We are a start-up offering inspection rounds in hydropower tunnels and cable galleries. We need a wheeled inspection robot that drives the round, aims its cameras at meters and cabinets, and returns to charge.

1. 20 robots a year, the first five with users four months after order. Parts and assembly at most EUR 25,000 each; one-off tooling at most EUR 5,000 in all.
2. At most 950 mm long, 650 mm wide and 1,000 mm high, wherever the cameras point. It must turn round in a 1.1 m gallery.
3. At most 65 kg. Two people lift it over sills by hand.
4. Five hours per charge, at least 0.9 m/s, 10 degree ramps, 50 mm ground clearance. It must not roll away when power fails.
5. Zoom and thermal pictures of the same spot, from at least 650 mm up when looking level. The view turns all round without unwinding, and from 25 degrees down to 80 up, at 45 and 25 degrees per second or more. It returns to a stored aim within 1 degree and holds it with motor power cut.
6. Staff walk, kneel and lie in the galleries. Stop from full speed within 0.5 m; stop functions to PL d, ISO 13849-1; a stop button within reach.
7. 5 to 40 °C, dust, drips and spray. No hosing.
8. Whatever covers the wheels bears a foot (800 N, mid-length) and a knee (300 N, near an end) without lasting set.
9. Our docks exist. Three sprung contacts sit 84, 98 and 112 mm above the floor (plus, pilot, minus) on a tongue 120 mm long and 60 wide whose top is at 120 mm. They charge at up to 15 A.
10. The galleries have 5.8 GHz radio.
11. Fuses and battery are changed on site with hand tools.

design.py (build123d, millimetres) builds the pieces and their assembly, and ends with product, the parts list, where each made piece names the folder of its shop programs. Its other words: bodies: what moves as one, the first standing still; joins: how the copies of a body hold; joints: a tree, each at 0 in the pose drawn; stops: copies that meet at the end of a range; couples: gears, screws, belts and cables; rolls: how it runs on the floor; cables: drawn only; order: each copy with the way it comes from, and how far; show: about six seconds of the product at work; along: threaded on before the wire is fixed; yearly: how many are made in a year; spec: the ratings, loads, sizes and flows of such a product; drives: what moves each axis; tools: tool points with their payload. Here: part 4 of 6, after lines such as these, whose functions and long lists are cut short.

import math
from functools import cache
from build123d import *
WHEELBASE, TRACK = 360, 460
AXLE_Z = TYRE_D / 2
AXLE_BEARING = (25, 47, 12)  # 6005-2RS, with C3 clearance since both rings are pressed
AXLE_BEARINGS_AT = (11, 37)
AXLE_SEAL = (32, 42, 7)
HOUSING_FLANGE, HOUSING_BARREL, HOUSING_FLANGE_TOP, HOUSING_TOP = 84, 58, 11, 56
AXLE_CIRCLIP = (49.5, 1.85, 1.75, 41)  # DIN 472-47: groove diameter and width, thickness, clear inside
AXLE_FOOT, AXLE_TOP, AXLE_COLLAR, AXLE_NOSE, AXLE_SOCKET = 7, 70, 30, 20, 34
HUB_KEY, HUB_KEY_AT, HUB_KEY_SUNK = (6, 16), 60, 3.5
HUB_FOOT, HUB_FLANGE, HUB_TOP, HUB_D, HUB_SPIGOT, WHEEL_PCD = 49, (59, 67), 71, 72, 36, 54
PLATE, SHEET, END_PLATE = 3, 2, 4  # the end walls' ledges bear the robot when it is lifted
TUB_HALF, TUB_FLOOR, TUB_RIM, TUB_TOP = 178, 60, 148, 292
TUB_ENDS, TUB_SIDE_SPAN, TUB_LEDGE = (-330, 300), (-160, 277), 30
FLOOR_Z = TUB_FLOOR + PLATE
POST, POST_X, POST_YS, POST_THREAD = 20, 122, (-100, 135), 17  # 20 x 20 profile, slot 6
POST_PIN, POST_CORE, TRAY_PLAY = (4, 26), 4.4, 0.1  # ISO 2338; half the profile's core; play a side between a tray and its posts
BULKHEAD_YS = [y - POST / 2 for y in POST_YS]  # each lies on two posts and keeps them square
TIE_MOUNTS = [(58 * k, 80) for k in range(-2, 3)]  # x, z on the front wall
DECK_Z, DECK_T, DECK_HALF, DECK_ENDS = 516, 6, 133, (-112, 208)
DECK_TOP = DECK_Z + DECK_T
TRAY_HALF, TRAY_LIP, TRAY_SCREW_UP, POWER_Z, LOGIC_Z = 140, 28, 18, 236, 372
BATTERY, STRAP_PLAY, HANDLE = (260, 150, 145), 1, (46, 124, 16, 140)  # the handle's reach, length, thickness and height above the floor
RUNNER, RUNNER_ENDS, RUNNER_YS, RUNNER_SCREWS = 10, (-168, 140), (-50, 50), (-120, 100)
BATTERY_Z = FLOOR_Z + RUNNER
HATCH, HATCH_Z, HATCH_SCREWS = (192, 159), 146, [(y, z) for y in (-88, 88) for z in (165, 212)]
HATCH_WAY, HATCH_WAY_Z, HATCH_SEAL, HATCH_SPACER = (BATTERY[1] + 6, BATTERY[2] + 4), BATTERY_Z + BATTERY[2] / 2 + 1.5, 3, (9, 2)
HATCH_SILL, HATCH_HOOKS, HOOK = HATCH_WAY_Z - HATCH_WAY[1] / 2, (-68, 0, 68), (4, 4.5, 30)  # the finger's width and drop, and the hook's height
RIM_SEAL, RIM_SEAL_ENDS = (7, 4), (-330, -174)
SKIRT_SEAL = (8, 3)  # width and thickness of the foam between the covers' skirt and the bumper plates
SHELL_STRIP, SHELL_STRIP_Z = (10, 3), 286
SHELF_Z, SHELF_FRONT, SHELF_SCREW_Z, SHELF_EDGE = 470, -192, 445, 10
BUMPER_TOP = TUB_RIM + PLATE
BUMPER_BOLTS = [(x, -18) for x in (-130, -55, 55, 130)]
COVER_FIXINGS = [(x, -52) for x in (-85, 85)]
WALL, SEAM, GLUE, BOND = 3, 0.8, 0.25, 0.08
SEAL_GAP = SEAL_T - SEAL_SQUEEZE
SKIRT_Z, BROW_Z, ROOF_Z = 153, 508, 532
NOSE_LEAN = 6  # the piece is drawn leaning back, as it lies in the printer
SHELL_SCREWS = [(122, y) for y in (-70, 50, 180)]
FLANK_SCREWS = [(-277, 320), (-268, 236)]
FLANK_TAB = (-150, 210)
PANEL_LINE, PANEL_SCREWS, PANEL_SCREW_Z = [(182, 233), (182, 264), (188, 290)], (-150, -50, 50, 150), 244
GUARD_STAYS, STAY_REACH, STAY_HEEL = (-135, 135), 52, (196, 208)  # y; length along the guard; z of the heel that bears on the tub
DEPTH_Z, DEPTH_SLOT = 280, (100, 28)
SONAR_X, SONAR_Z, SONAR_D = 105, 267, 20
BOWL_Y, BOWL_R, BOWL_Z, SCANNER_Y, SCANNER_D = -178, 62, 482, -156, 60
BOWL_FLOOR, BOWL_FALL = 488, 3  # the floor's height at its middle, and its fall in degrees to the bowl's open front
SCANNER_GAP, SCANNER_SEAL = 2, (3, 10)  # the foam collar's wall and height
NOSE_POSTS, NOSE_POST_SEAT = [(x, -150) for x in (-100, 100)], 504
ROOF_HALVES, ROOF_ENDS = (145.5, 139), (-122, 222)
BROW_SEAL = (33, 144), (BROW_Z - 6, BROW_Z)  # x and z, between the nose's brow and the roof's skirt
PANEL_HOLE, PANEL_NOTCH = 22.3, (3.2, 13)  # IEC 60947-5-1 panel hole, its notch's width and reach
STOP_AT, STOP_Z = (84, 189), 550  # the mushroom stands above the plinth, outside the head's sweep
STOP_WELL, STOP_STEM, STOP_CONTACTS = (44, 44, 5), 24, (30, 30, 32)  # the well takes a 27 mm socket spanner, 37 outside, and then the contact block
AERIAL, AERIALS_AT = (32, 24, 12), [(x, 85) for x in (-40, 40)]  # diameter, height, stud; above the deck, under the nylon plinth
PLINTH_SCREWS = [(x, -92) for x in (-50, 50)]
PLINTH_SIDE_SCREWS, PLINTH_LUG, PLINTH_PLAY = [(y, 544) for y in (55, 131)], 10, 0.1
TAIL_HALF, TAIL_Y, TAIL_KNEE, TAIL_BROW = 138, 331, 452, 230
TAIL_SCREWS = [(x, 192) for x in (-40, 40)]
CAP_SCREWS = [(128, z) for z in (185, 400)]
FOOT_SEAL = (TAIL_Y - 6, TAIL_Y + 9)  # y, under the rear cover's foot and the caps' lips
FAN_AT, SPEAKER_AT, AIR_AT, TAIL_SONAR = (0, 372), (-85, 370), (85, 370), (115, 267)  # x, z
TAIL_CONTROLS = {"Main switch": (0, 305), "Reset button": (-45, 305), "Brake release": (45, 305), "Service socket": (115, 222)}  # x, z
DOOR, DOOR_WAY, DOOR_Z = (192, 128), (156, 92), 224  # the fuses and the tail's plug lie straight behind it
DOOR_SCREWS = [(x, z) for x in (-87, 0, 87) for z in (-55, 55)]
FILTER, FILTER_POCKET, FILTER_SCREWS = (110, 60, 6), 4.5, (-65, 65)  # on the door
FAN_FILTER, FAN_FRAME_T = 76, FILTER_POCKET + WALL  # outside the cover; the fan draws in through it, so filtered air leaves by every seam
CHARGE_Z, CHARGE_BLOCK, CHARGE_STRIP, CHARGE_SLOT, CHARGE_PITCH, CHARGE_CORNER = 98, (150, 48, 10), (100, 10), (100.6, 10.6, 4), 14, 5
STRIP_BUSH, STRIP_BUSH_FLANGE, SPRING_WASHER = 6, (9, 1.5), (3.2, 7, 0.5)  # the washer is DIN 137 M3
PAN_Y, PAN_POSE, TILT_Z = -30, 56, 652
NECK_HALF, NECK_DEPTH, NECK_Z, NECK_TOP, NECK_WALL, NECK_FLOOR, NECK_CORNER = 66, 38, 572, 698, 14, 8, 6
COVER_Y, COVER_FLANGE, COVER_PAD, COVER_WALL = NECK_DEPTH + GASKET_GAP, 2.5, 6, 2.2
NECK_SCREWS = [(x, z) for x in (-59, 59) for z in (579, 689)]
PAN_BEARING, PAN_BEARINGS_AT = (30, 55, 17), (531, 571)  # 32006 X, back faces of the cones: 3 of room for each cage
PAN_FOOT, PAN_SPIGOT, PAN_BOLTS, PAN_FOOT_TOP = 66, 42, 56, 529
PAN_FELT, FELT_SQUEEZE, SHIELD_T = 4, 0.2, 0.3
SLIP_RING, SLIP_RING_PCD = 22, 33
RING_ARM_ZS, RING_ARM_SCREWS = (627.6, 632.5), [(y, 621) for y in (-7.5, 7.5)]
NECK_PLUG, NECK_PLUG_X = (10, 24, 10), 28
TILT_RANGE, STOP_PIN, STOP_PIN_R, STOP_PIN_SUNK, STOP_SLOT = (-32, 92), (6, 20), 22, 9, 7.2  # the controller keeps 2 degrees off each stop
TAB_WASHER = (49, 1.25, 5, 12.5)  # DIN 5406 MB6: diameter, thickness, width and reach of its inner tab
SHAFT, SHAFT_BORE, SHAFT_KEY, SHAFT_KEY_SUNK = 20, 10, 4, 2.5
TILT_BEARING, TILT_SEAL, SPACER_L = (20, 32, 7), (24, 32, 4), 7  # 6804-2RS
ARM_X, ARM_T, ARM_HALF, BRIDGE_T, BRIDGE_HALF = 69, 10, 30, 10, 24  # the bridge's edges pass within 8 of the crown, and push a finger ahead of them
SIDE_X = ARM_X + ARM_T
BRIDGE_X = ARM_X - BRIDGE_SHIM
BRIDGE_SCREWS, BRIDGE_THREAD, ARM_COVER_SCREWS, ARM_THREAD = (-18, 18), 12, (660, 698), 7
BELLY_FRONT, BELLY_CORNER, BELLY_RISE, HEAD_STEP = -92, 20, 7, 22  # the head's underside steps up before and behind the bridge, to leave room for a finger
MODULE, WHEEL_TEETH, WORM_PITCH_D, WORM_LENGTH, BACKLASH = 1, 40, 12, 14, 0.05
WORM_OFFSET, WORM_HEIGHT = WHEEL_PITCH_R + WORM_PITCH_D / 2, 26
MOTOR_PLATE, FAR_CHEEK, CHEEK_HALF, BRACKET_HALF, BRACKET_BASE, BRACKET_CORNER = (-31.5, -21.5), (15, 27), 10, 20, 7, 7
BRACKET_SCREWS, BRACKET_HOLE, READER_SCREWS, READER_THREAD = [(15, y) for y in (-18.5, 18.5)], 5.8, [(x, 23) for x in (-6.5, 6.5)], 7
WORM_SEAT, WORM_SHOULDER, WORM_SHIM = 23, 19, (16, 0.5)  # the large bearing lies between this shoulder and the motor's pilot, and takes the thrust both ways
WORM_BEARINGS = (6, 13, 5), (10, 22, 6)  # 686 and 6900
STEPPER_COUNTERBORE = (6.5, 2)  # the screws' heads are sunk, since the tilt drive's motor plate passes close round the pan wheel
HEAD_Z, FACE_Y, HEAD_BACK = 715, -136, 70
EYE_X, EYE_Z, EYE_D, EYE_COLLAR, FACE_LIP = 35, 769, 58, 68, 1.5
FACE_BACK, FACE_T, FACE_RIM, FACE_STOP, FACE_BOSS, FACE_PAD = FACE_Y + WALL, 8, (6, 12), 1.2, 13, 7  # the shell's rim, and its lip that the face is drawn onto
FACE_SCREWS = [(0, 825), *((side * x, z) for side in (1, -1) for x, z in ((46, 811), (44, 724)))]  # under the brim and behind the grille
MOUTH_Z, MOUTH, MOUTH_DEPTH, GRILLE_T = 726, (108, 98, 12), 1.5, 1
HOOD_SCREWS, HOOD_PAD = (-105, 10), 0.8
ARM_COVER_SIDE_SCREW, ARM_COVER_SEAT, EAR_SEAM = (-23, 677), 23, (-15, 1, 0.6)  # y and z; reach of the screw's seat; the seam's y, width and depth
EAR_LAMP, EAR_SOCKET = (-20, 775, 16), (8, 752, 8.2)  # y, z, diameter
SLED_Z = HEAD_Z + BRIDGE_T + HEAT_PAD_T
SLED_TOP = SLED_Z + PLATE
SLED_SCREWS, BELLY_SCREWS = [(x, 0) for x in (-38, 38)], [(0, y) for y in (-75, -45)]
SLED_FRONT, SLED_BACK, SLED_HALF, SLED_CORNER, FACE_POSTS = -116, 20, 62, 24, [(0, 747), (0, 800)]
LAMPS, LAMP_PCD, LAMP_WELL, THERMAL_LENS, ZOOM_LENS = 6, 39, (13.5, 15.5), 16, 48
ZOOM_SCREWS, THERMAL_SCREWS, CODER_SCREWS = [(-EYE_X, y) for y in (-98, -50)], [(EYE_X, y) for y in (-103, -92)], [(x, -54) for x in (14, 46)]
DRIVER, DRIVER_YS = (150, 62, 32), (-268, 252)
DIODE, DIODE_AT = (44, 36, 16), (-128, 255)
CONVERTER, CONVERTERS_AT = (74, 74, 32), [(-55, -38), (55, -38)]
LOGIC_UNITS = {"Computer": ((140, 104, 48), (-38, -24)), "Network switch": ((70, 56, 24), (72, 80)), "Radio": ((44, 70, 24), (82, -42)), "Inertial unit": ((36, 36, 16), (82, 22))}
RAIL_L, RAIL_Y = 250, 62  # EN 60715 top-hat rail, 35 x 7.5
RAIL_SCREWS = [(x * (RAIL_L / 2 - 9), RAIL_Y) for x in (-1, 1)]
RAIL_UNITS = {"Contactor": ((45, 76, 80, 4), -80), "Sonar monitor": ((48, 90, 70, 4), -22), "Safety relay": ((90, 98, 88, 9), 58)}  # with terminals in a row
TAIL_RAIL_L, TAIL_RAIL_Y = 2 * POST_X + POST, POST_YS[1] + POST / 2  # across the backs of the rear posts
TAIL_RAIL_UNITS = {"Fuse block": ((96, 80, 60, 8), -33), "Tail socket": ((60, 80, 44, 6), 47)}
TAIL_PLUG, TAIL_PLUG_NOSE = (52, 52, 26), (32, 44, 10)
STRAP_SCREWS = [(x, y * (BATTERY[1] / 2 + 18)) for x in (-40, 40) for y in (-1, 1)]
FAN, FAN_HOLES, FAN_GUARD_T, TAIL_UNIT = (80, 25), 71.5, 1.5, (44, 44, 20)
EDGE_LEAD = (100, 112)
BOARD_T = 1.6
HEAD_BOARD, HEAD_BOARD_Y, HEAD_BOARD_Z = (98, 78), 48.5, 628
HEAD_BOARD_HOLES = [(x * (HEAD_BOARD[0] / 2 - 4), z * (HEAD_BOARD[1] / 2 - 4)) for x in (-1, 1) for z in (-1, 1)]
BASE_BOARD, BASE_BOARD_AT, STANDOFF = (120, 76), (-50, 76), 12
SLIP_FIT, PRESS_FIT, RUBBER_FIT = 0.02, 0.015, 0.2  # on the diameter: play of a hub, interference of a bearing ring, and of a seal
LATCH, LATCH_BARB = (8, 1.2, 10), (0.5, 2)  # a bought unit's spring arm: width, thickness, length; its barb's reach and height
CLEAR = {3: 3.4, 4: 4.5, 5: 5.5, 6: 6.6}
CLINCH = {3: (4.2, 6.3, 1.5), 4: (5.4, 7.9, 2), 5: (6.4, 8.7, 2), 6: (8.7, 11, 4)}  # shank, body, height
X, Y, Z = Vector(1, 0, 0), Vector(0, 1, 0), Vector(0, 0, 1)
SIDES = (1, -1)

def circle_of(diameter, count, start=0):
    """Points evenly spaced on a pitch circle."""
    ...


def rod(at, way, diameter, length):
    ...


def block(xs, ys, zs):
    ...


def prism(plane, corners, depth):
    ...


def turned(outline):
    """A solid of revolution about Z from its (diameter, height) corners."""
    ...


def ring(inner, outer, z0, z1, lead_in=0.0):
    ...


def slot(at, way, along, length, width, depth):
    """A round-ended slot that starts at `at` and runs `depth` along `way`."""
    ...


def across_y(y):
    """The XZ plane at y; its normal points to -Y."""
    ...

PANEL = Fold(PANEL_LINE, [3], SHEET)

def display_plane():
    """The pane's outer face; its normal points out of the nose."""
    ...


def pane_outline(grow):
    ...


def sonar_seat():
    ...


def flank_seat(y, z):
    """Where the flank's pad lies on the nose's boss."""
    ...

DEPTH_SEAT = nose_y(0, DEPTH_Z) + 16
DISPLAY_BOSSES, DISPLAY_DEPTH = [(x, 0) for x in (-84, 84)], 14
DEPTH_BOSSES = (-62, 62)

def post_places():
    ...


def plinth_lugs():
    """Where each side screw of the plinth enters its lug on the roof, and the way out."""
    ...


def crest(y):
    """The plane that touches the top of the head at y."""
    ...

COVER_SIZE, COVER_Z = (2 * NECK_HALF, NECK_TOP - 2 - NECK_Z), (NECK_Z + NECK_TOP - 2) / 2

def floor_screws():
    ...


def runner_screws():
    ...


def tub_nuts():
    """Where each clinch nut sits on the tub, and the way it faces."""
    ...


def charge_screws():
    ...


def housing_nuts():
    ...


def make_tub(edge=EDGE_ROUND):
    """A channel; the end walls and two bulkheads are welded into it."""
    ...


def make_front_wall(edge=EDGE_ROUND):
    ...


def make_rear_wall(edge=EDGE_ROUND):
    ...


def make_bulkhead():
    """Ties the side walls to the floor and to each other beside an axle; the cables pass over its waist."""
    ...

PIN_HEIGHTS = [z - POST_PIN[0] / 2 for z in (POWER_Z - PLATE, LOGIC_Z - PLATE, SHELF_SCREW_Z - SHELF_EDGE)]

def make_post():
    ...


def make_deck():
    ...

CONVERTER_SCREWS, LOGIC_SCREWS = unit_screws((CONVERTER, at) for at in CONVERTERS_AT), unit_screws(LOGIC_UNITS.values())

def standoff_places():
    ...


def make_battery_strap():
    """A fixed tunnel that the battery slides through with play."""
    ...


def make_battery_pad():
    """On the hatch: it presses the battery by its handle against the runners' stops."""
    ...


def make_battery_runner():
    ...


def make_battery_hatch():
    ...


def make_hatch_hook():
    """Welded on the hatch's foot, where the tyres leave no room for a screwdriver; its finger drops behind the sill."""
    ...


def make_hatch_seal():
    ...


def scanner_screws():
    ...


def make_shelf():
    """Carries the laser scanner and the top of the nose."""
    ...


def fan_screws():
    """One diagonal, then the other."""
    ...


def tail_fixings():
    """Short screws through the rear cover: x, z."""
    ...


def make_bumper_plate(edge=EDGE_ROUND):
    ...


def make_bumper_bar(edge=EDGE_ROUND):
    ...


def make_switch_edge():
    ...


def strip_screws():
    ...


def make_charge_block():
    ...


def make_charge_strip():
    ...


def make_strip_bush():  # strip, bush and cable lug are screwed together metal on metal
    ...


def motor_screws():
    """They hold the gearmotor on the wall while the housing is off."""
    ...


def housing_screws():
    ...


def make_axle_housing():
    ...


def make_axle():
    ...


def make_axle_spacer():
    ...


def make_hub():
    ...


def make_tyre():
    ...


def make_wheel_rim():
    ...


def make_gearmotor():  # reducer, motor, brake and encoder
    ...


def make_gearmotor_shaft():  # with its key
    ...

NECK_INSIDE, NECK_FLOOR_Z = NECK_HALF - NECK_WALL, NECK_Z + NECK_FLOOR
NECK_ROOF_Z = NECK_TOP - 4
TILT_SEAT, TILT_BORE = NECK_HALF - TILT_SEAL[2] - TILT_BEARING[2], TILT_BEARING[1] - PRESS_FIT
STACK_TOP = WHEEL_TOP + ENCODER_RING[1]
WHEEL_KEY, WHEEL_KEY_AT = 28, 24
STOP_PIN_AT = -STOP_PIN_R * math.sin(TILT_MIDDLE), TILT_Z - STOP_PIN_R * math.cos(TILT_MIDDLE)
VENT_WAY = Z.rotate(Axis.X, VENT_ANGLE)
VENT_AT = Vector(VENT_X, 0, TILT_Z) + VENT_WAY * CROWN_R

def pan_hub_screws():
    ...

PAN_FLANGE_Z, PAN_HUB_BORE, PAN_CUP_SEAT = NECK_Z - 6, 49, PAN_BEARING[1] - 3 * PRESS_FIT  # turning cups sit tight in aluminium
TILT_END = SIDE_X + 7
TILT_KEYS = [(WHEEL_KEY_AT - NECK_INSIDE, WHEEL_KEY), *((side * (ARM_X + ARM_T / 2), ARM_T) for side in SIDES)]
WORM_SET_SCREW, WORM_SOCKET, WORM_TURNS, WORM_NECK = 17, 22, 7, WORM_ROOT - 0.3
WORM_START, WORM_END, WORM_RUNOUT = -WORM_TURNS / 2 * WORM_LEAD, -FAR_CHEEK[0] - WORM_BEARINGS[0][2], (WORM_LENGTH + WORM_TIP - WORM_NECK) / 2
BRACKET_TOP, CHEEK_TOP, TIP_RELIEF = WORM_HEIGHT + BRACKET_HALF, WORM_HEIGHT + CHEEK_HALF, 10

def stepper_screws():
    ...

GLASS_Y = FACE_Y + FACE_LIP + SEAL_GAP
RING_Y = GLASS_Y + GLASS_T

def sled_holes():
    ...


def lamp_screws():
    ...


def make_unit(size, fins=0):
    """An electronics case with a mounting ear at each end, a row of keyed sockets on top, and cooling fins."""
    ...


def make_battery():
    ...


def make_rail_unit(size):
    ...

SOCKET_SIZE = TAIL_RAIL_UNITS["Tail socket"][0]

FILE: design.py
SOCKET_HALF, SOCKET_TOP = SOCKET_SIZE[1] / 2 - 16, SOCKET_SIZE[2]

def make_tail_socket():
    (across, along, deep), (barb, high), catch = TAIL_PLUG_NOSE, LATCH_BARB, SOCKET_TOP - LATCH[2]
    with BuildPart() as socket:
        add(make_rail_unit(SOCKET_SIZE))
        with Locations((0, 0, SOCKET_TOP)):
            Box(along + 0.2, across + 0.2, deep + 0.5, align=(Align.CENTER, Align.CENTER, Align.MAX), mode=Mode.SUBTRACT)
        add([block((-LATCH[0], LATCH[0]), (side * SOCKET_HALF, side * (SOCKET_HALF - barb - 0.1)), (catch, catch + high)) for side in SIDES], mode=Mode.SUBTRACT)
    return socket.part


def make_tail_plug():
    with BuildPart() as plug:
        Box(*TAIL_PLUG, align=(Align.CENTER, Align.CENTER, Align.MAX))
        Box(*TAIL_PLUG_NOSE, align=(Align.CENTER, Align.CENTER, Align.MIN))
        add(latches(SOCKET_HALF))
    return plug.part


def make_fan():
    size, deep = FAN
    with BuildPart() as fan:
        with BuildSketch():
            RectangleRounded(size, size, 4)
            Circle(size / 2 - 2, mode=Mode.SUBTRACT)
            Circle(17)
            with PolarLocations(26, 7):
                Rectangle(26, 2, rotation=20)
            with GridLocations(FAN_HOLES, FAN_HOLES, 2, 2):
                Circle(2, mode=Mode.SUBTRACT)
        extrude(amount=deep)
    return fan.part


def make_fan_guard():
    with BuildPart() as guard:
        with BuildSketch():
            Rectangle(FAN_HOLES * math.sqrt(2), 2, rotation=45)
            Rectangle(FAN_HOLES * math.sqrt(2), 2, rotation=-45)
            Circle(10, mode=Mode.SUBTRACT)
            add([Circle(r + 1, mode=Mode.PRIVATE) - Circle(r - 1, mode=Mode.PRIVATE) for r in range(10, FAN[0] // 2, 7)])
            with GridLocations(FAN_HOLES, FAN_HOLES, 2, 2):
                Circle(4)
                Circle(CLEAR[4] / 2, mode=Mode.SUBTRACT)
        extrude(amount=FAN_GUARD_T)
    return guard.part


def make_scanner():
    with BuildPart() as scanner:
        add(turned([(0, 0), (SCANNER_D, 0), (SCANNER_D, 34), (SCANNER_D - 6, 37), (SCANNER_D - 10, 56), (SCANNER_D - 16, 59), (0, 59)]))
        add([rod((x, y - SCANNER_Y, 0), Z, 3, 7) for x, y in scanner_screws()], mode=Mode.SUBTRACT)
    return scanner.part


def make_display():
    with BuildPart() as display:
        add(block((-90, 90), (-27, 27), (-2, 0)))
        add(prism(Plane.XY.offset(-9), pane_outline(-4), DISPLAY_DEPTH + 5))
        add([rod((x, y, 0), -Z, CLEAR[3], 2) for x, y in DISPLAY_BOSSES], mode=Mode.SUBTRACT)
    return display.part


def make_depth_camera():
    with BuildPart() as camera:
        add([slot((0, 0, 3.8), -Z, X, 108, 30, 26), block((-68, 68), (-7, 7), (-2, 0))])
        add([*(rod((x, 0, 0), -Z, CLEAR[3], 2) for x in DEPTH_BOSSES), *(rod((x, 0, 4), -Z, 11, 1.5) for x in (-30, 0, 30))], mode=Mode.SUBTRACT)
    return camera.part


def make_sonar():
    with BuildPart() as sonar:
        add(turned([(0, -22), (SONAR_D, -22), (SONAR_D, 0), (SONAR_D + 4, 0), (SONAR_D + 3, 2), (14, 2), (14, 1.4), (0, 1.4)]))
    return sonar.part


def switch_lug():
    width, reach = PANEL_NOTCH
    return block((0, reach - 0.2), (0.1 - width / 2, width / 2 - 0.1), (-1.8, 0))


def latches(half):
    """Two spring arms that stand up from z = 0, so far from the axis, with their barbs inward."""
    (width, thick, length), (barb, high), x = LATCH, LATCH_BARB, half + 0.1
    arm = [(x, -1), (x + thick, -1), (x + thick, length), (x, length), (half - barb, length - high), (x, length - high)]
    return [prism(across_y(width / 2), [(side * u, z) for u, z in arm], width) for side in SIDES]


def make_stop_button():
    (barb, high), catch = LATCH_BARB, LATCH[2] - LATCH_BARB[1] - STOP_STEM
    groove = [(22, catch), (21.8 - 2 * barb, catch), (21.8 - 2 * barb, catch + high), (22, catch + high)]
    with BuildPart() as button:
        add(turned([(0, -STOP_STEM), (22, -STOP_STEM), *groove, (22, 0), (30, 0), (30, 8), (20, 10), (20, 16), (38, 18), (40, 24), (34, 30), (18, 33), (0, 33)]))
        add(switch_lug())
    return button.part


def make_stop_contacts():
    """It clips on the button's stem once the nut is tight."""
    with BuildPart() as contacts:
        Box(*STOP_CONTACTS, align=(Align.CENTER, Align.CENTER, Align.MAX))
        add(latches(11))
    return contacts.part


def make_main_switch():
    with BuildPart() as switch:
        add([turned([(0, -40), (22, -40), (22, 0), (30, 0), (29, 6), (0, 6)]), block((-3, 3), (-13, 13), (6, 18)), switch_lug()])
    return switch.part


def make_push_button():
    with BuildPart() as button:
        add([turned([(0, -36), (22, -36), (22, 0), (29, 0), (28, 9), (23, 9), (23, 8), (0, 8)]), switch_lug()])
    return button.part


def make_service_socket():  # with its cap on
    with BuildPart() as socket:
        add([turned([(0, -24), (22, -24), (22, 0), (30, 0), (30, 3), (25, 3), (25, 14), (23, 15), (0, 15)]), switch_lug()])
    return socket.part


def make_aerial():
    d, height, stud = AERIAL
    with BuildPart() as aerial:
        add(turned([(0, -12), (stud, -12), (stud, 0), (d, 0), (d - 2, height - 4), (d - 10, height), (0, height)]))
    return aerial.part


def make_tie_mount():
    with BuildPart() as mount:
        add(block((-9, 9), (-5, 5), (0, 10)))
        add([rod((0, 0, 0), Z, 4, 6.5), block((-3, 3), (-5, 5), (7, 8.5))], mode=Mode.SUBTRACT)
    return mount.part


def make_grommet():
    with BuildPart() as grommet:
        add(turned([(6, -END_PLATE - 1.5), (14, -END_PLATE - 1.5), (14, -END_PLATE), (12, -END_PLATE), (12, 0), (16, 0), (16, 2), (6, 2)]))
    return grommet.part


def make_shaft_bung(bore):
    with BuildPart() as bung:
        add(turned([(bore, -5), (SHAFT_BORE - 1, -5), (SHAFT_BORE + RUBBER_FIT, -4), (SHAFT_BORE + RUBBER_FIT, 0), (14, 0), (14, 1.5), (bore, 1.5)]))
    return bung.part


# ---------------------------------------------------------------- standard parts

def make_screw(standard, d, length):
    """Threads are plain; the origin lies under the head, or on top of a countersunk one."""
    wide, high, key = {"ISO4762": {3: (5.5, 3, 2.5), 4: (7, 4, 3), 5: (8.5, 5, 4), 6: (10, 6, 5), 8: (13, 8, 6)},
                       "ISO7380": {3: (5.7, 1.65, 2), 4: (7.6, 2.2, 2.5), 5: (9.5, 2.75, 3), 6: (10.5, 3.3, 4)},
                       "ISO10642": {3: (6.7, 0, 2), 4: (9, 0, 2.5)}, "ISO4026": {3: (3, 0, 1.5)}}[standard][d]
    head = {"ISO4762": [(d, 0), (wide, 0), (wide, 0.9 * high), (0.9 * wide, high)], "ISO7380": [(d, 0), (wide, 0), (wide, 0.15 * high), (0.9 * wide, 0.4 * high), (0.5 * wide, high)],
            "ISO10642": [(d, (d - wide) / 2), (wide, 0)], "ISO4026": [(d, 0)]}[standard]
    with BuildPart() as screw:
        add(turned([(0, -length), (0.78 * d, -length), (d, 0.11 * d - length), *head, (0, high)]))
        with BuildSketch(Plane.XY.offset(high)):
            RegularPolygon(key / 2, 6, major_radius=False)
        extrude(amount=-0.55 * key, mode=Mode.SUBTRACT)
    return screw.part


def make_nut(d, flats, height):
    with BuildPart() as nut:
        with BuildSketch():
            RegularPolygon(flats / 2, 6, major_radius=False)
            Circle(d / 2, mode=Mode.SUBTRACT)
        extrude(amount=height)
    return nut.part


def make_lock_nut(d, outer, height):  # DIN 981
    with BuildPart() as nut:
        add(turned([(d, 0), (outer - 5, 0), (outer, 1.5), (outer, height), (d, height)]))
        with PolarLocations(outer / 2, 4):
            Box(4, 4, 3 * height, mode=Mode.SUBTRACT)
    return nut.part


def make_tab_washer():
    """As fitted: its inner tab lies in the shaft's slot, and one outer tab is bent up into the nut's."""
    outer, thickness, width, reach = TAB_WASHER
    with BuildPart() as washer:
        with BuildSketch():
            Circle(19.5)
            with PolarLocations(outer / 2 - 3.5, 12, 360 / 13, 360 * 12 / 13):
                Rectangle(7, 3.8)
            with Locations((19.5, 0)):
                Rectangle(5, 3.8)
            Circle(PAN_BEARING[0] / 2 + 0.1, mode=Mode.SUBTRACT)
        extrude(amount=thickness)
        add([block((reach, 17), (-width / 2, width / 2), (0, thickness)), block((22 - thickness, 22), (-1.9, 1.9), (0, 5))])
    return washer.part


def make_ring(inner, outer, z0, z1, edge=0.0):
    """Washers, inserts, standoffs, shaft seals and the rings of ball bearings."""
    with BuildPart() as part:
        add(ring(inner, outer, z0, z1, edge))
    return part.part


def race(bearing):
    return bearing[0] + 0.32 * (bearing[1] - bearing[0])


def make_inner_ring(bearing):
    return make_ring(bearing[0], race(bearing), 0, bearing[2], 0.25)


def make_outer_ring(bearing):
    return make_ring(race(bearing) + 0.1, bearing[1], 0, bearing[2], 0.25)


def make_cone():
    bore, _, width = PAN_BEARING
    with BuildPart() as cone:
        add(turned([(bore, 0.6), (bore + 1.2, 0), (42, 0), (50.9, 4), (45.2, width - 0.65), (38, width - 0.65), (38, width), (bore + 0.6, width), (bore, width - 0.3)]))
    return cone.part


def make_cup():
    _, outer, width = PAN_BEARING
    with BuildPart() as cup:
        add(turned([(51, 4), (outer, 4), (outer, width - 0.6), (outer - 1.2, width), (45, width)]))
    return cup.part


def make_grease_shield():
    """Clamped on the upper cone; its lip runs just clear of the cup."""
    t, bore = SHIELD_T, PAN_BEARING[0] + 0.1
    with BuildPart() as shield:
        add(turned([(bore, 0), (47, 0), (53, -3.85), (53 + 2 * t, t - 3.85), (47 + t, t), (bore, t)]))
    return shield.part


def make_pin(d, length):  # ISO 2338
    with BuildPart() as pin:
        add(turned([(0, 0), (0.8 * d, 0), (d, 0.1 * d), (d, length - 0.1 * d), (0.8 * d, length), (0, length)]))
    return pin.part


def make_circlip(size):
    groove, _, thickness, inside = size
    with BuildPart() as clip:
        add(ring(inside, groove - 0.1, -thickness, 0))
        add(block((0, 30), (-4, 4), (-2, 1)), mode=Mode.SUBTRACT)
    return clip.part


def make_key(width, length):  # DIN 6885 A
    with BuildPart() as key:
        add(slot((0, 0, 0), X, Z, length - 0.1, width, width))
    return key.part


def make_clinch_nut(d):
    shank, body, high = CLINCH[d]
    with BuildPart() as nut:
        add(turned([(d, -0.9), (shank, -0.9), (shank, 0), (body, 0), (body, high), (d, high)]))
    return nut.part


def make_slot_nut():
    half = [(2.6, -5), (4.7, -3), (4.7, -1.8), (2.9, -1.8), (2.9, -0.5)]
    with BuildPart() as nut:
        add(prism(across_y(5), half + [(-x, z) for x, z in reversed(half)], 10))
        Hole(2.5)
    return nut.part


# ---------------------------------------------------------------- where the copies stand

def aim(at, way, across=None):
    """A place whose +Z points along `way`."""
    return Plane(origin=at, x_dir=across, z_dir=way).location


def within(frames, *places):
    return [frame * place for frame in frames for place in places]


def up(z):
    return Pos(0, 0, z)


HERE, FLIP = Location(), Rot(180, 0, 0)
CORNERS = [(side, y) for y in (-WHEELBASE / 2, WHEELBASE / 2) for side in SIDES]
STATIONS = [aim((side * (TUB_HALF - PLATE), y, AXLE_Z), X * side, Z) for side, y in CORNERS]
BUMPERS = [Pos(0, TUB_ENDS[0], TUB_RIM), Pos(0, TUB_ENDS[1], TUB_RIM) * Rot(0, 0, 180)]
CHARGER = aim((0, TUB_ENDS[1], CHARGE_Z), Y, X)
SCREEN = display_plane().location
MAST = Pos(0, PAN_Y, 0)
NECK = MAST * Rot(0, 0, PAN_POSE)
TILT = NECK * up(TILT_Z) * Rot(0, 90, 0)
WHEEL_SEATS = [MAST * up(NECK_FLOOR_Z), TILT * up(-NECK_INSIDE)]
BRACKETS = within([NECK * up(NECK_FLOOR_Z), WHEEL_SEATS[1]], Pos(WORM_OFFSET, 0, 0))
WORM_AXES = within(BRACKETS, up(WORM_HEIGHT) * Rot(90, 0, 0))
WORMS = [WORM_AXES[0] * Rot(0, 0, -WHEEL_TEETH * PAN_POSE % 360), WORM_AXES[1]]
ON_PANEL = PANEL.at(PANEL.length - 12, -SHEET / 2), PANEL.at(PANEL.length - 12, -SHEET)
POST_FACES = [(side * POST_X, y + way * POST / 2, z + TRAY_SCREW_UP, way, TRAY_PLAY) for z in (POWER_Z, LOGIC_Z) for y, way in zip(POST_YS, (1, -1)) for side in SIDES]
POST_FACES += [(side * POST_X, POST_YS[0] - POST / 2, SHELF_SCREW_Z, -1, 0) for side in SIDES]
TAIL_INSIDE, HATCH_X = TAIL_Y - SHEET, -TUB_HALF - HATCH_SPACER[1]
eye = lambda side, y: NECK * aim((side * EYE_X, y, EYE_Z), -Y, X)
on_tail = lambda x, z: aim((x, TAIL_INSIDE, z), -Y, Z)
TAIL_RAIL, DOOR_FACE, FAN_FACE = aim((0, TAIL_RAIL_Y, DOOR_Z), Y, X), aim((0, TAIL_Y + SEAL_GAP, DOOR_Z), Y, X), aim((FAN_AT[0], TAIL_Y, FAN_AT[1]), Y, X)

AT = {
    **{name: [HERE] for name in ("Tub", "Front wall", "Rear wall", "Shelf", "Left rim", "Right rim", "Left flank", "Right flank", "Left light", "Right light", "Left shell", "Right shell",
                                 "Left panel", "Right panel", "Guard", "Right guard", "Left cap", "Right cap", "Rear cover", "Roof", "Plinth",
                                 "Left shell tape", "Right shell tape", "Left cap tape", "Right cap tape")},
    **{name: [NECK] for name in ("Neck", "Pan hub", "Board cover", "Head shell", "Face plate", "Hood", "Left ear", "Right ear", "Left ear lens", "Right ear lens",
                                 "Camera sled", "Zoom camera", "Thermal camera", "Video coder", "Head blower", "Face gasket", "Ring tube", "Ring arm")},
    **{name: STATIONS for name in ("Gearmotor", "Gearmotor shaft", "Axle housing", "Axle", "Axle spacer", "Hub", "Wheel rim", "Tyre")},
    **{name: BUMPERS for name in ("Bumper plate", "Bumper bar", "Switch edge")},
    **{name: within(STATIONS, *map(up, AXLE_BEARINGS_AT)) for name in ("Axle bearing outer", "Axle bearing inner")},
    "Circlip": within(STATIONS, up(AXLE_BEARINGS_AT[0])),
    "Axle seal": within(STATIONS, up(HOUSING_TOP)),
    "Hub key": within(STATIONS, Pos(AXLE_NOSE / 2 - HUB_KEY_SUNK, 0, HUB_KEY_AT)),
    "Axle washer": within(STATIONS, up(HUB_TOP)),
    "Axle screw": within(STATIONS, up(HUB_TOP + 3)),
    "Housing screw": within(STATIONS, *(Pos(x, y, HOUSING_FLANGE_TOP) for x, y in housing_screws())),
    "Housing nut": within(STATIONS, *(Pos(x, y, 0) * FLIP for x, y in housing_nuts())),
    "Motor screw": within(STATIONS, *(Pos(x, y, PLATE) for x, y in motor_screws())),
    "Wheel screw": within(STATIONS, *(Pos(x, y, HUB_TOP) for x, y in circle_of(WHEEL_PCD, 4, 45))),
    # Frame
    "Tub nut": [aim(at, way) for at, way in tub_nuts()],
    "Bulkhead": [aim((0, y, 0), -Y, X) for y in BULKHEAD_YS],
    "Wall nut": within([CHARGER], *(Pos(x, y, -END_PLATE) * FLIP for x, y in charge_screws())),
    "Tie mount": [aim((x, TUB_ENDS[0] + END_PLATE, z), Y, X) for x, z in TIE_MOUNTS],
    "Tie mount screw": [aim((x, TUB_ENDS[0], z), -Y) for x, z in TIE_MOUNTS],
    "Grommet": [aim((EDGE_LEAD[0], end, EDGE_LEAD[1]), Y * -way) for end, way in zip(TUB_ENDS, (1, -1))],
    "Post": [Pos(x, y, FLOOR_Z) for x, y in post_places()],
    "Post screw": [Pos(x, y, TUB_FLOOR) * FLIP for x, y in post_places()],
    "Post pin": [aim((x, y - way * (POST / 2 + POST_CORE), PIN_HEIGHTS[k // 4]), Y * way) for k, (x, y, _, way, _) in enumerate(POST_FACES)],
    "Slot nut": [aim((x, y, z), Y * way, X) for x, y, z, way, _ in POST_FACES],
    "Tray screw": [aim((x, y + way * (PLATE + play), z), Y * way) for x, y, z, way, play in POST_FACES],
    "Deck": [up(DECK_Z)],
    "Deck screw": [Pos(x, y, DECK_TOP) for x, y in post_places()],
    "Roof plug": [Pos(x, y, ROOF_Z) for x, y in post_places()],
    "Bumper screw": within(BUMPERS, *(Pos(x, y, PLATE) for x, y in BUMPER_BOLTS)),
    "Bumper nut": within(BUMPERS, *(Pos(x, y, -END_PLATE) * FLIP for x, y in BUMPER_BOLTS)),
    "Charge block": [CHARGER],
    "Charge block screw": within([CHARGER], *(Pos(x, y, CHARGE_BLOCK[2]) for x, y in charge_screws())),
    "Charge strip": within([CHARGER], *(Pos(0, k * CHARGE_PITCH, CHARGE_BLOCK[2] - CHARGE_SLOT[2]) for k in (-1, 0, 1))),
    "Strip screw": within([CHARGER], *(Pos(x, y, CHARGE_BLOCK[2] - 1.05) for x, y in strip_screws())),
    "Strip bush": within([CHARGER], *(Pos(x, y, 0) for x, y in strip_screws())),
    "Strip washer": within([CHARGER], *(Pos(x, y, -STRIP_BUSH_FLANGE[1]) * FLIP for x, y in strip_screws())),
    "Strip nut": within([CHARGER], *(Pos(x, y, -STRIP_BUSH_FLANGE[1] - SPRING_WASHER[2]) * FLIP for x, y in strip_screws())),
    # Electrics
    "Battery": [up(BATTERY_Z)],
    "Battery runner": [Pos(0, y + RUNNER / 2, FLOOR_Z) * Rot(90, 0, 0) for y in RUNNER_YS],
    "Runner screw": [Pos(x, y, TUB_FLOOR) * FLIP for x, y in runner_screws()],
    "Battery hatch": [aim((HATCH_X, 0, HATCH_Z), -X, -Y)],
    "Hatch seal": [aim((HATCH_X, 0, HATCH_Z), X, Y)],
    "Hatch hook": [aim((HATCH_X, y, HATCH_SILL), -Y, X) for y in HATCH_HOOKS],
    "Hatch spacer": [aim((HATCH_X, y, z), X) for y, z in HATCH_SCREWS],
    "Hatch screw": [aim((HATCH_X - PLATE, y, z), -X) for y, z in HATCH_SCREWS],
    "Battery pad": [aim((HATCH_X, 0, HANDLE[3]), X, Y)],
    "Battery strap": [up(FLOOR_Z)],
    "Strap nut": [Pos(x, y, FLOOR_Z + SHEET) for x, y in STRAP_SCREWS],
    "Strap screw": [Pos(x, y, TUB_FLOOR) * FLIP for x, y in STRAP_SCREWS],
    "Charge diode": [Pos(*DIODE_AT, FLOOR_Z)],
    "Motor driver": [Pos(0, DRIVER_YS[0], FLOOR_Z), Pos(0, DRIVER_YS[1], FLOOR_Z) * Rot(0, 0, 180)],
    "Driver screw": [Pos(x, y, FLOOR_Z + 2) for x, y in floor_screws()],
    "Power tray": [up(POWER_Z)],
    "Power tray nut": [Pos(x, y, POWER_Z - PLATE) * FLIP for x, y in RAIL_SCREWS + CONVERTER_SCREWS],
    "Rail": [Pos(0, RAIL_Y, POWER_Z)],
    "Rail screw": [Pos(x, y, POWER_Z + 1) for x, y in RAIL_SCREWS],
    **{name: [Pos(x, RAIL_Y, POWER_Z)] for name, (_, x) in RAIL_UNITS.items()},
    "Tail rail": [TAIL_RAIL],
    "Tail rail nut": [TAIL_RAIL * Pos(side * POST_X, 0, 0) for side in SIDES],
    "Tail rail screw": [TAIL_RAIL * Pos(side * POST_X, 0, 1) for side in SIDES],
    **{name: [TAIL_RAIL * Pos(x, 0, 0)] for name, (_, x) in TAIL_RAIL_UNITS.items()},
    "Tail plug": [aim((TAIL_RAIL_UNITS["Tail socket"][1], TAIL_RAIL_Y + SOCKET_TOP, DOOR_Z), -Y, Z)],
    **{name: [Pos(*at, POWER_Z)] for name, at in zip(("Converter 12 V", "Converter 24 V"), CONVERTERS_AT)},
    "Converter screw": [Pos(x, y, POWER_Z + 2) for x, y in CONVERTER_SCREWS],
    "Logic tray": [up(LOGIC_Z)],
    "Logic tray nut": [Pos(x, y, LOGIC_Z - PLATE) * FLIP for x, y in LOGIC_SCREWS],
    **{name: [Pos(*at, LOGIC_Z)] for name, (_, at) in LOGIC_UNITS.items()},
    "Unit screw": [Pos(x, y, LOGIC_Z + 2) for x, y in LOGIC_SCREWS],
    "Standoff": [Pos(x, y, LOGIC_Z - PLATE) for x, y in standoff_places()],
    "Base board": [Pos(*BASE_BOARD_AT, LOGIC_Z - PLATE + STANDOFF)],
    "Base board screw": [Pos(x, y, LOGIC_Z - PLATE + STANDOFF + BOARD_T) for x, y in standoff_places()],
    "Scanner": [Pos(0, SCANNER_Y, SHELF_Z)],
    "Scanner screw": [Pos(x, y, SHELF_Z - PLATE) * FLIP for x, y in scanner_screws()],
    "Brow seal": [aim((side * sum(BROW_SEAL[0]) / 2, ROOF_ENDS[0], sum(BROW_SEAL[1]) / 2), -Y, X) for side in SIDES],
    "Skirt seal": [up(BUMPER_TOP)],
    "Cap seal": [up(SKIRT_Z - SKIRT_SEAL[1]), up(SKIRT_Z) * Rot(0, 180, 0)],
    "Scanner seal": [Pos(0, SCANNER_Y, BOWL_FLOOR - SCANNER_SEAL[1] / 2)],
    "Shelf nut": [Pos(x, y, SHELF_Z - PLATE) * FLIP for x, y in NOSE_POSTS],
    "Aerial": [Pos(x, y, ROOF_Z) for x, y in AERIALS_AT],
    "Aerial nut": [Pos(x, y, ROOF_Z - WALL) * FLIP for x, y in AERIALS_AT],
    "Stop button": [Pos(*STOP_AT, STOP_Z)],
    "Stop contacts": [Pos(*STOP_AT, STOP_Z - STOP_STEM)],
    **{name: [aim((x, TAIL_Y, z), Y, X)] for name, (x, z) in TAIL_CONTROLS.items()},
    "Switch nut": [Pos(*STOP_AT, STOP_Z - WALL) * FLIP, *(on_tail(*at) for at in TAIL_CONTROLS.values())],
    # Nose
    "Nose": [Rot(NOSE_LEAN, 0, 0)],
    "Display pane": [SCREEN],
    "Display": [SCREEN * up(-DISPLAY_DEPTH)],
    "Display insert": [SCREEN * Pos(*at, -DISPLAY_DEPTH) * FLIP for at in DISPLAY_BOSSES],
    "Display screw": [SCREEN * Pos(*at, -DISPLAY_DEPTH - 2) * FLIP for at in DISPLAY_BOSSES],
    "Depth camera": [aim((0, DEPTH_SEAT + 4, DEPTH_Z), -Y, X)],
    "Depth camera insert": [aim((x, DEPTH_SEAT + 4, DEPTH_Z), Y) for x in DEPTH_BOSSES],
    "Depth camera screw": [aim((x, DEPTH_SEAT + 6, DEPTH_Z), Y) for x in DEPTH_BOSSES],
    "Sonar": [aim((side * SONAR_X, sonar_seat(), SONAR_Z), -Y) for side in SIDES] + [aim((side * TAIL_SONAR[0], TAIL_Y, TAIL_SONAR[1]), Y) for side in SIDES],
    "Sonar nut": [aim((side * SONAR_X, sonar_seat() + 10, SONAR_Z), Y, Z) for side in SIDES] + [on_tail(side * TAIL_SONAR[0], TAIL_SONAR[1]) for side in SIDES],
    "Flank insert": [aim((side * flank_seat(y, z), y, z), X * side) for side in SIDES for y, z in FLANK_SCREWS],
    "Flank screw": [aim((side * (flank_seat(y, z) + 3), y, z), X * side) for side in SIDES for y, z in FLANK_SCREWS],
    "Flank tab screw": [aim((side * (TUB_HALF + WALL), *FLANK_TAB), X * side) for side in SIDES],
    "Rim seal": [Pos(side * (TUB_HALF - PLATE / 2), sum(RIM_SEAL_ENDS) / 2, SKIRT_Z + 0.5) * FLIP for side in SIDES],
    "Nose insert": [Pos(x, TUB_ENDS[0] + y, BUMPER_TOP) * FLIP for x, y in COVER_FIXINGS],
    "Nose screw": [Pos(x, TUB_ENDS[0] + y, TUB_RIM) * FLIP for x, y in COVER_FIXINGS],
    "Nose top screw": [Pos(x, y, NOSE_POST_SEAT) for x, y in NOSE_POSTS],
    # Sides, tail and top
    "Panel screw": [aim((side * (TUB_HALF + PLATE + SHEET), y, PANEL_SCREW_Z), X * side) for side in SIDES for y in PANEL_SCREWS],
    "Guard stay": [aim((0, y, 0), -Y * side, X * side) for side in SIDES for y in GUARD_STAYS],
    "Name plate": [aim((ON_PANEL[0][0], TUB_SIDE_SPAN[0] + 52, ON_PANEL[0][1]), (ON_PANEL[1][0] - ON_PANEL[0][0], 0, ON_PANEL[1][1] - ON_PANEL[0][1]), Y)],
    "Shell strip": [aim((side * TUB_HALF, sum(TUB_SIDE_SPAN) / 2, SHELL_STRIP_Z), X * side, Y) for side in SIDES],
    "Shell screw": [Pos(side * x, y, ROOF_Z + WALL) for side in SIDES for x, y in SHELL_SCREWS],
    "Cap insert": [aim((side * x, TAIL_INSIDE, z), Y) for side in SIDES for x, z in CAP_SCREWS],
    "Tail screw": [aim((x, TAIL_Y, z), Y) for x, z in tail_fixings()],
    **{name: [FAN_FACE] for name in ("Fan filter", "Fan frame")},
    "Fan frame screw": [FAN_FACE * Pos(x, y, FAN_FRAME_T) for x, y in fan_screws()[:2]],
    "Fan": [on_tail(*FAN_AT)],
    "Fan screw": [FAN_FACE * Pos(x, y, 0) for x, y in fan_screws()[2:]],
    "Fan guard": [on_tail(*FAN_AT) * up(FAN[1])],
    "Fan guard screw": [on_tail(*FAN_AT) * Pos(x, y, FAN[1] + FAN_GUARD_T) for x, y in fan_screws()],
    "Speaker": [on_tail(*SPEAKER_AT)],
    "Air module": [on_tail(*AIR_AT)],
    "Service door": [DOOR_FACE],
    **{name: [DOOR_FACE * FLIP] for name in ("Door seal", "Filter", "Filter frame")},
    "Door nut": [on_tail(x, DOOR_Z + z) for x, z in DOOR_SCREWS],
    "Door spacer": [DOOR_FACE * Pos(x, y, 0) * FLIP for x, y in DOOR_SCREWS],
    "Door screw": [DOOR_FACE * Pos(x, y, PLATE) for x, y in DOOR_SCREWS],
    "Filter insert": [DOOR_FACE * Pos(x, 0, 0) for x in FILTER_SCREWS],
    "Filter screw": [DOOR_FACE * Pos(x, 0, PLATE) for x in FILTER_SCREWS],
    "Cover top screw": [Pos(x, y, ROOF_Z + SHEET) for x, y in TAIL_SCREWS],
    "Cover foot screw": within(BUMPERS[1:], *(Pos(x, y, PLATE + SEAL_GAP + SHEET) for x, y in COVER_FIXINGS)),
    "Cover foot spacer": within(BUMPERS[1:], *(Pos(x, y, PLATE) for x, y in COVER_FIXINGS)),
    "Foot seal": [Pos(0, sum(FOOT_SEAL) / 2, BUMPER_TOP)],
    "Cover foot nut": within(BUMPERS[1:], *(Pos(x, y, 0) * FLIP for x, y in COVER_FIXINGS)),
    "Plinth insert": [Pos(x, y, ROOF_Z) * FLIP for x, y in PLINTH_SCREWS],
    "Plinth screw": [Pos(x, y, DECK_Z) * FLIP for x, y in PLINTH_SCREWS],
    "Lug insert": [aim(at, way) for at, way in plinth_lugs()],
    "Lug screw": [aim(at + way * (WALL + PLINTH_PLAY), way) for at, way in plinth_lugs()],
    "Roof seal": [up(ROOF_Z - SEAL_GAP)],
    # Pan and tilt
    **{name: [MAST] for name in ("Pan shaft", "Pan seal")},
    **{name: [MAST * up(PAN_BEARINGS_AT[0]), MAST * up(PAN_BEARINGS_AT[1]) * FLIP] for name in ("Pan cone", "Pan cup")},
    "Grease shield": [MAST * up(PAN_BEARINGS_AT[1])],
    "Tab washer": [MAST * up(PAN_BEARINGS_AT[1] + SHIELD_T)],
    "Pan lock nut": [MAST * up(PAN_BEARINGS_AT[1] + SHIELD_T + TAB_WASHER[1])],
    "Pan screw": [MAST * Pos(x, y, DECK_Z) * FLIP for x, y in circle_of(PAN_BOLTS, 4, 45)],
    "Pan hub screw": [NECK * Pos(x, y, PAN_FLANGE_Z) * FLIP for x, y in pan_hub_screws()],
    **{name: [MAST * up(DECK_Z)] for name in ("Slip ring", "Slip ring rotor")},
    "Slip ring screw": [MAST * Pos(x, y, DECK_Z - 2.5) * FLIP for x, y in circle_of(SLIP_RING_PCD, 3)],
    "Ring arm insert": [NECK * aim((NECK_INSIDE, y, z), X) for y, z in RING_ARM_SCREWS],
    "Ring arm screw": [NECK * aim((NECK_HALF, y, z), X) for y, z in RING_ARM_SCREWS],
    "Neck plug": [NECK * Pos(NECK_PLUG_X, 0, NECK_ROOF_Z)],
    "Neck vent": [NECK * aim(VENT_AT, VENT_WAY, X)],
    "Stop pin": [NECK * aim((side * (NECK_HALF - STOP_PIN_SUNK), *STOP_PIN_AT), X * side) for side in SIDES],
    **{name: WHEEL_SEATS for name in ("Worm wheel", "Encoder ring")},
    "Wheel key": within(WHEEL_SEATS, Pos(SHAFT / 2 - SHAFT_KEY_SUNK, 0, WHEEL_KEY_AT)),
    "Shaft nut": [WHEEL_SEATS[0] * up(STACK_TOP), TILT * up(SIDE_X), TILT * up(-SIDE_X) * FLIP],
    **{name: BRACKETS for name in ("Worm bracket", "Encoder head")},
    "Encoder screw": within(BRACKETS, *(Pos(x, y, CHEEK_TOP + 4) for x, y in READER_SCREWS)),
    "Pan bracket screw": within(BRACKETS[:1], *(Pos(x, y, -NECK_FLOOR) * FLIP for x, y in BRACKET_SCREWS)),
    "Tilt bracket screw": within(BRACKETS[1:], *(Pos(x, y, -NECK_WALL) * FLIP for x, y in BRACKET_SCREWS)),
    "Worm": WORMS,
    "Set screw": within(WORMS, aim((-6, 0, WORM_SET_SCREW), -X)),
    **{name: within(WORM_AXES, up(WORM_END)) for name in ("Tip bearing outer", "Tip bearing inner")},
    **{name: within(WORM_AXES, up(WORM_SEAT)) for name in ("Worm bearing outer", "Worm bearing inner")},
    "Worm shim": within(WORM_AXES, up(WORM_SEAT + WORM_BEARINGS[1][2])),
    "Stepper": within(WORM_AXES, up(-MOTOR_PLATE[0]) * FLIP),

    "Stepper shaft": within(WORMS, up(-MOTOR_PLATE[0]) * FLIP),
    "Stepper screw": within(BRACKETS, *(aim((x, MOTOR_PLATE[1] - STEPPER_COUNTERBORE[1], z), Y) for x, z in stepper_screws())),
    "Tilt shaft": [TILT],
    **{name: [TILT * up(TILT_SEAT), TILT * FLIP * up(TILT_SEAT)] for name in ("Tilt bearing outer", "Tilt bearing inner", "Tilt circlip")},
    "Tilt seal": [TILT * up(NECK_HALF), TILT * FLIP * up(NECK_HALF)],
    "Tilt spacer": [TILT * up(-TILT_SEAT), TILT * up(ARM_X - SPACER_L), TILT * up(-ARM_X)],
    "Shaft grommet": [TILT * up(TILT_END)],
    "Shaft plug": [TILT * FLIP * up(TILT_END)],
    "Arm key": [TILT * Pos(SHAFT / 2 - SHAFT_KEY_SUNK, 0, z) for z, _ in TILT_KEYS[1:]],
    "Yoke arm": [TILT * up(ARM_X), TILT * up(-SIDE_X)],
    "Motor cover": [NECK * Rot(0, 0, 180)],
    "Neck gasket": [NECK * aim((0, side * COVER_Y, COVER_Z), Y * -side, X) for side in SIDES],
    "Neck screw": [NECK * aim((x, side * (COVER_Y + COVER_FLANGE), z), Y * side) for side in SIDES for x, z in NECK_SCREWS],
    "Head board": [NECK * aim((0, HEAD_BOARD_Y, HEAD_BOARD_Z), -Y, X)],
    "Head board insert": [NECK * aim((x, HEAD_BOARD_Y, HEAD_BOARD_Z + z), -Y) for x, z in HEAD_BOARD_HOLES],
    "Head board screw": [NECK * aim((x, HEAD_BOARD_Y - BOARD_T, HEAD_BOARD_Z + z), -Y) for x, z in HEAD_BOARD_HOLES],
    # Head
    "Bridge": [NECK * up(HEAD_Z)],
    "Bridge shim": [NECK * aim((x, 0, HEAD_Z + BRIDGE_T / 2), X, Y) for x in (BRIDGE_X, -ARM_X)],
    "Bridge screw": [NECK * aim((side * SIDE_X, y, HEAD_Z + BRIDGE_T / 2), X * side) for side in SIDES for y in BRIDGE_SCREWS],
    "Bridge gasket": [NECK * up(HEAD_Z + BRIDGE_T)],
    "Sled nut": [NECK * Pos(x, y, SLED_TOP) for x, y in SLED_SCREWS + BELLY_SCREWS],
    "Sled screw": [NECK * Pos(x, y, HEAD_Z + 0.1) * FLIP for x, y in SLED_SCREWS],
    "Belly screw": [NECK * Pos(x, y, HEAD_Z + BELLY_RISE + 0.1) * FLIP for x, y in BELLY_SCREWS],
    "Camera screw": [NECK * Pos(x, y, SLED_Z + 0.05) * FLIP for x, y in sled_holes()],
    "Thermal spacer": [NECK * up(SLED_TOP)],
    "Thermal screw": [NECK * Pos(x, y, SLED_Z + 0.05) * FLIP for x, y in THERMAL_SCREWS],
    "Hood insert": [NECK * crest(y).offset(HOOD_PAD).location for y in HOOD_SCREWS],
    "Hood screw": [NECK * crest(y).offset(WALL - 0.05).location for y in HOOD_SCREWS],
    "Face insert": [NECK * aim((x, SLED_FRONT, z), Y) for x, z in FACE_POSTS],
    "Face screw": [NECK * aim((x, SLED_FRONT + PLATE, z), Y) for x, z in FACE_POSTS],
    "Bezel insert": [NECK * aim((x, FACE_BACK + SEAL_GAP, z), -Y) for x, z in FACE_SCREWS],
    "Bezel screw": [NECK * aim((x, FACE_Y + MOUTH_DEPTH + 0.05, z), -Y) for x, z in FACE_SCREWS],
    "Dark window": [eye(-1, RING_Y)],
    **{name: [eye(1, RING_Y)] for name in ("Lamp window", "Thermal window")},
    "Window seal": [eye(side, GLASS_Y) for side in SIDES],
    "Lens ring": [eye(-1, SLED_FRONT)],
    "Reflector": [eye(1, SLED_FRONT - BOARD_T)],
    "Collimator": [eye(1, SLED_FRONT - BOARD_T) * Pos(x, y) for x, y in circle_of(LAMP_PCD, LAMPS)],
    "Lamp board": [eye(1, SLED_FRONT)],
    "Lamp screw": [eye(1, SLED_FRONT + PLATE) * Pos(x, y) * FLIP for x, y in lamp_screws()],
    "Mouth grille": [NECK * aim((0, FACE_Y + MOUTH_DEPTH, MOUTH_Z), -Y, X)],
    "Microphone": [NECK * aim((0, FACE_Y + FACE_T, MOUTH_Z), Y, X)],
    "Ear lamp": [NECK * aim((side * SIDE_X, *EAR_LAMP[:2]), X * side) for side in SIDES],
    **{name: [NECK * aim((SIDE_X, *EAR_SOCKET[:2]), X, -Z)] for name in ("Head socket", "Head plug")},
    "Head socket nut": [NECK * aim((SIDE_X - WALL, *EAR_SOCKET[:2]), -X, Z)],
    "Ear screw": [NECK * aim((side * (ARM_X + ARM_T / 2), ARM_HALF + WALL, z), Y) for side in SIDES for z in ARM_COVER_SCREWS],
    "Cheek screw": [NECK * aim((side * (SIDE_X + ARM_COVER_SEAT), *ARM_COVER_SIDE_SCREW), X * side) for side in SIDES],
}


def stand(name, piece):
    return [place * piece for place in AT[name]]


if __name__ == "__main__":
    assembly = Compound(children=[
        *stand("Tub", make_tub()),  # Tub
        *stand("Front wall", make_front_wall()),  # Front wall
        *stand("Rear wall", make_rear_wall()),  # Rear wall
        *stand("Bulkhead", make_bulkhead()),  # Bulkhead
        *stand("Tub nut", make_clinch_nut(4)),  # Tub nut
        *stand("Wall nut", make_clinch_nut(4)),  # Wall nut
        *stand("Tie mount", make_tie_mount()),  # Tie mount
        *stand("Tie mount screw", make_screw("ISO7380", 4, 10)),  # Tie mount screw
        *stand("Grommet", make_grommet()),  # Grommet
        *stand("Post", make_post()),  # Post
        *stand("Post screw", make_screw("ISO7380", 6, 16)),  # Post screw
        *stand("Post pin", make_pin(*POST_PIN)),  # Post pin
        *stand("Slot nut", make_slot_nut()),  # Slot nut
        *stand("Tray screw", make_screw("ISO7380", 5, 8)),  # Tray screw
        *stand("Deck", make_deck()),  # Deck
        *stand("Deck screw", make_screw("ISO4762", 6, 20)),  # Deck screw
        *stand("Shelf", make_shelf()),  # Shelf
        *stand("Shelf nut", make_clinch_nut(4)),  # Shelf nut
        *stand("Bumper plate", make_bumper_plate()),  # Bumper plate
        *stand("Bumper bar", make_bumper_bar()),  # Bumper bar
        *stand("Switch edge", make_switch_edge()),  # Switch edge
        *stand("Bumper screw", make_screw("ISO7380", 6, 16)),  # Bumper screw
        *stand("Bumper nut", make_nut(6, 10, 7)),  # Bumper nut
        *stand("Gearmotor", make_gearmotor()),  # Gearmotor
        *stand("Gearmotor shaft", make_gearmotor_shaft()),  # Gearmotor shaft
        *stand("Motor screw", make_screw("ISO4762", 5, 12)),  # Motor screw
        *stand("Axle housing", make_axle_housing()),  # Axle housing
        *stand("Housing screw", make_screw("ISO4762", 5, 20)),  # Housing screw
        *stand("Housing nut", make_clinch_nut(5)),  # Housing nut
        *stand("Axle bearing outer", make_outer_ring(AXLE_BEARING)),  # Axle bearing outer
        *stand("Axle bearing inner", make_inner_ring(AXLE_BEARING)),  # Axle bearing inner
        *stand("Circlip", make_circlip(AXLE_CIRCLIP)),  # Circlip
        *stand("Axle seal", make_ring(AXLE_SEAL[0], AXLE_SEAL[1] + RUBBER_FIT, -AXLE_SEAL[2], 0)),  # Axle seal
        *stand("Axle", make_axle()),  # Axle
        *stand("Axle spacer", make_axle_spacer()),  # Axle spacer
        *stand("Hub key", make_key(*HUB_KEY)),  # Hub key
        *stand("Hub", make_hub()),  # Hub
        *stand("Axle washer", make_ring(9, 28, 0, 3)),  # Axle washer
        *stand("Axle screw", make_screw("ISO4762", 8, 20)),  # Axle screw
        *stand("Wheel rim", make_wheel_rim()),  # Wheel rim
        *stand("Tyre", make_tyre()),  # Tyre
        *stand("Wheel screw", make_screw("ISO4762", 6, 12)),  # Wheel screw
        *stand("Battery", make_battery()),  # Battery
        *stand("Battery pad", make_battery_pad()),  # Battery pad
        *stand("Battery strap", make_battery_strap()),  # Battery strap
        *stand("Strap nut", make_clinch_nut(5)),  # Strap nut
        *stand("Strap screw", make_screw("ISO7380", 5, 10)),  # Strap screw
        *stand("Battery runner", make_battery_runner()),  # Battery runner
        *stand("Runner screw", make_screw("ISO7380", 4, 12)),  # Runner screw
        *stand("Battery hatch", make_battery_hatch()),  # Battery hatch
        *stand("Hatch hook", make_hatch_hook()),  # Hatch hook
        *stand("Hatch seal", make_hatch_seal()),  # Hatch seal
        *stand("Hatch spacer", make_ring(CLEAR[4], HATCH_SPACER[0], 0, HATCH_SPACER[1])),  # Hatch spacer
        *stand("Hatch screw", make_screw("ISO7380", 4, 12)),  # Hatch screw
        *stand("Charge diode", make_unit(DIODE)),  # Charge diode
        *stand("Motor driver", make_unit(DRIVER, 9)),  # Motor driver
        *stand("Driver screw", make_screw("ISO7380", 4, 8)),  # Driver screw
        *stand("Charge block", make_charge_block()),  # Charge block
        *stand("Charge block screw", make_screw("ISO7380", 4, 16)),  # Charge block screw
        *stand("Charge strip", make_charge_strip()),  # Charge strip
        *stand("Strip screw", make_screw("ISO10642", 3, 16)),  # Strip screw
        *stand("Strip bush", make_strip_bush()),  # Strip bush
        *stand("Strip washer", make_ring(*SPRING_WASHER[:2], 0, SPRING_WASHER[2])),  # Strip washer
        *stand("Strip nut", make_nut(3, 5.5, 4)),  # Strip nut
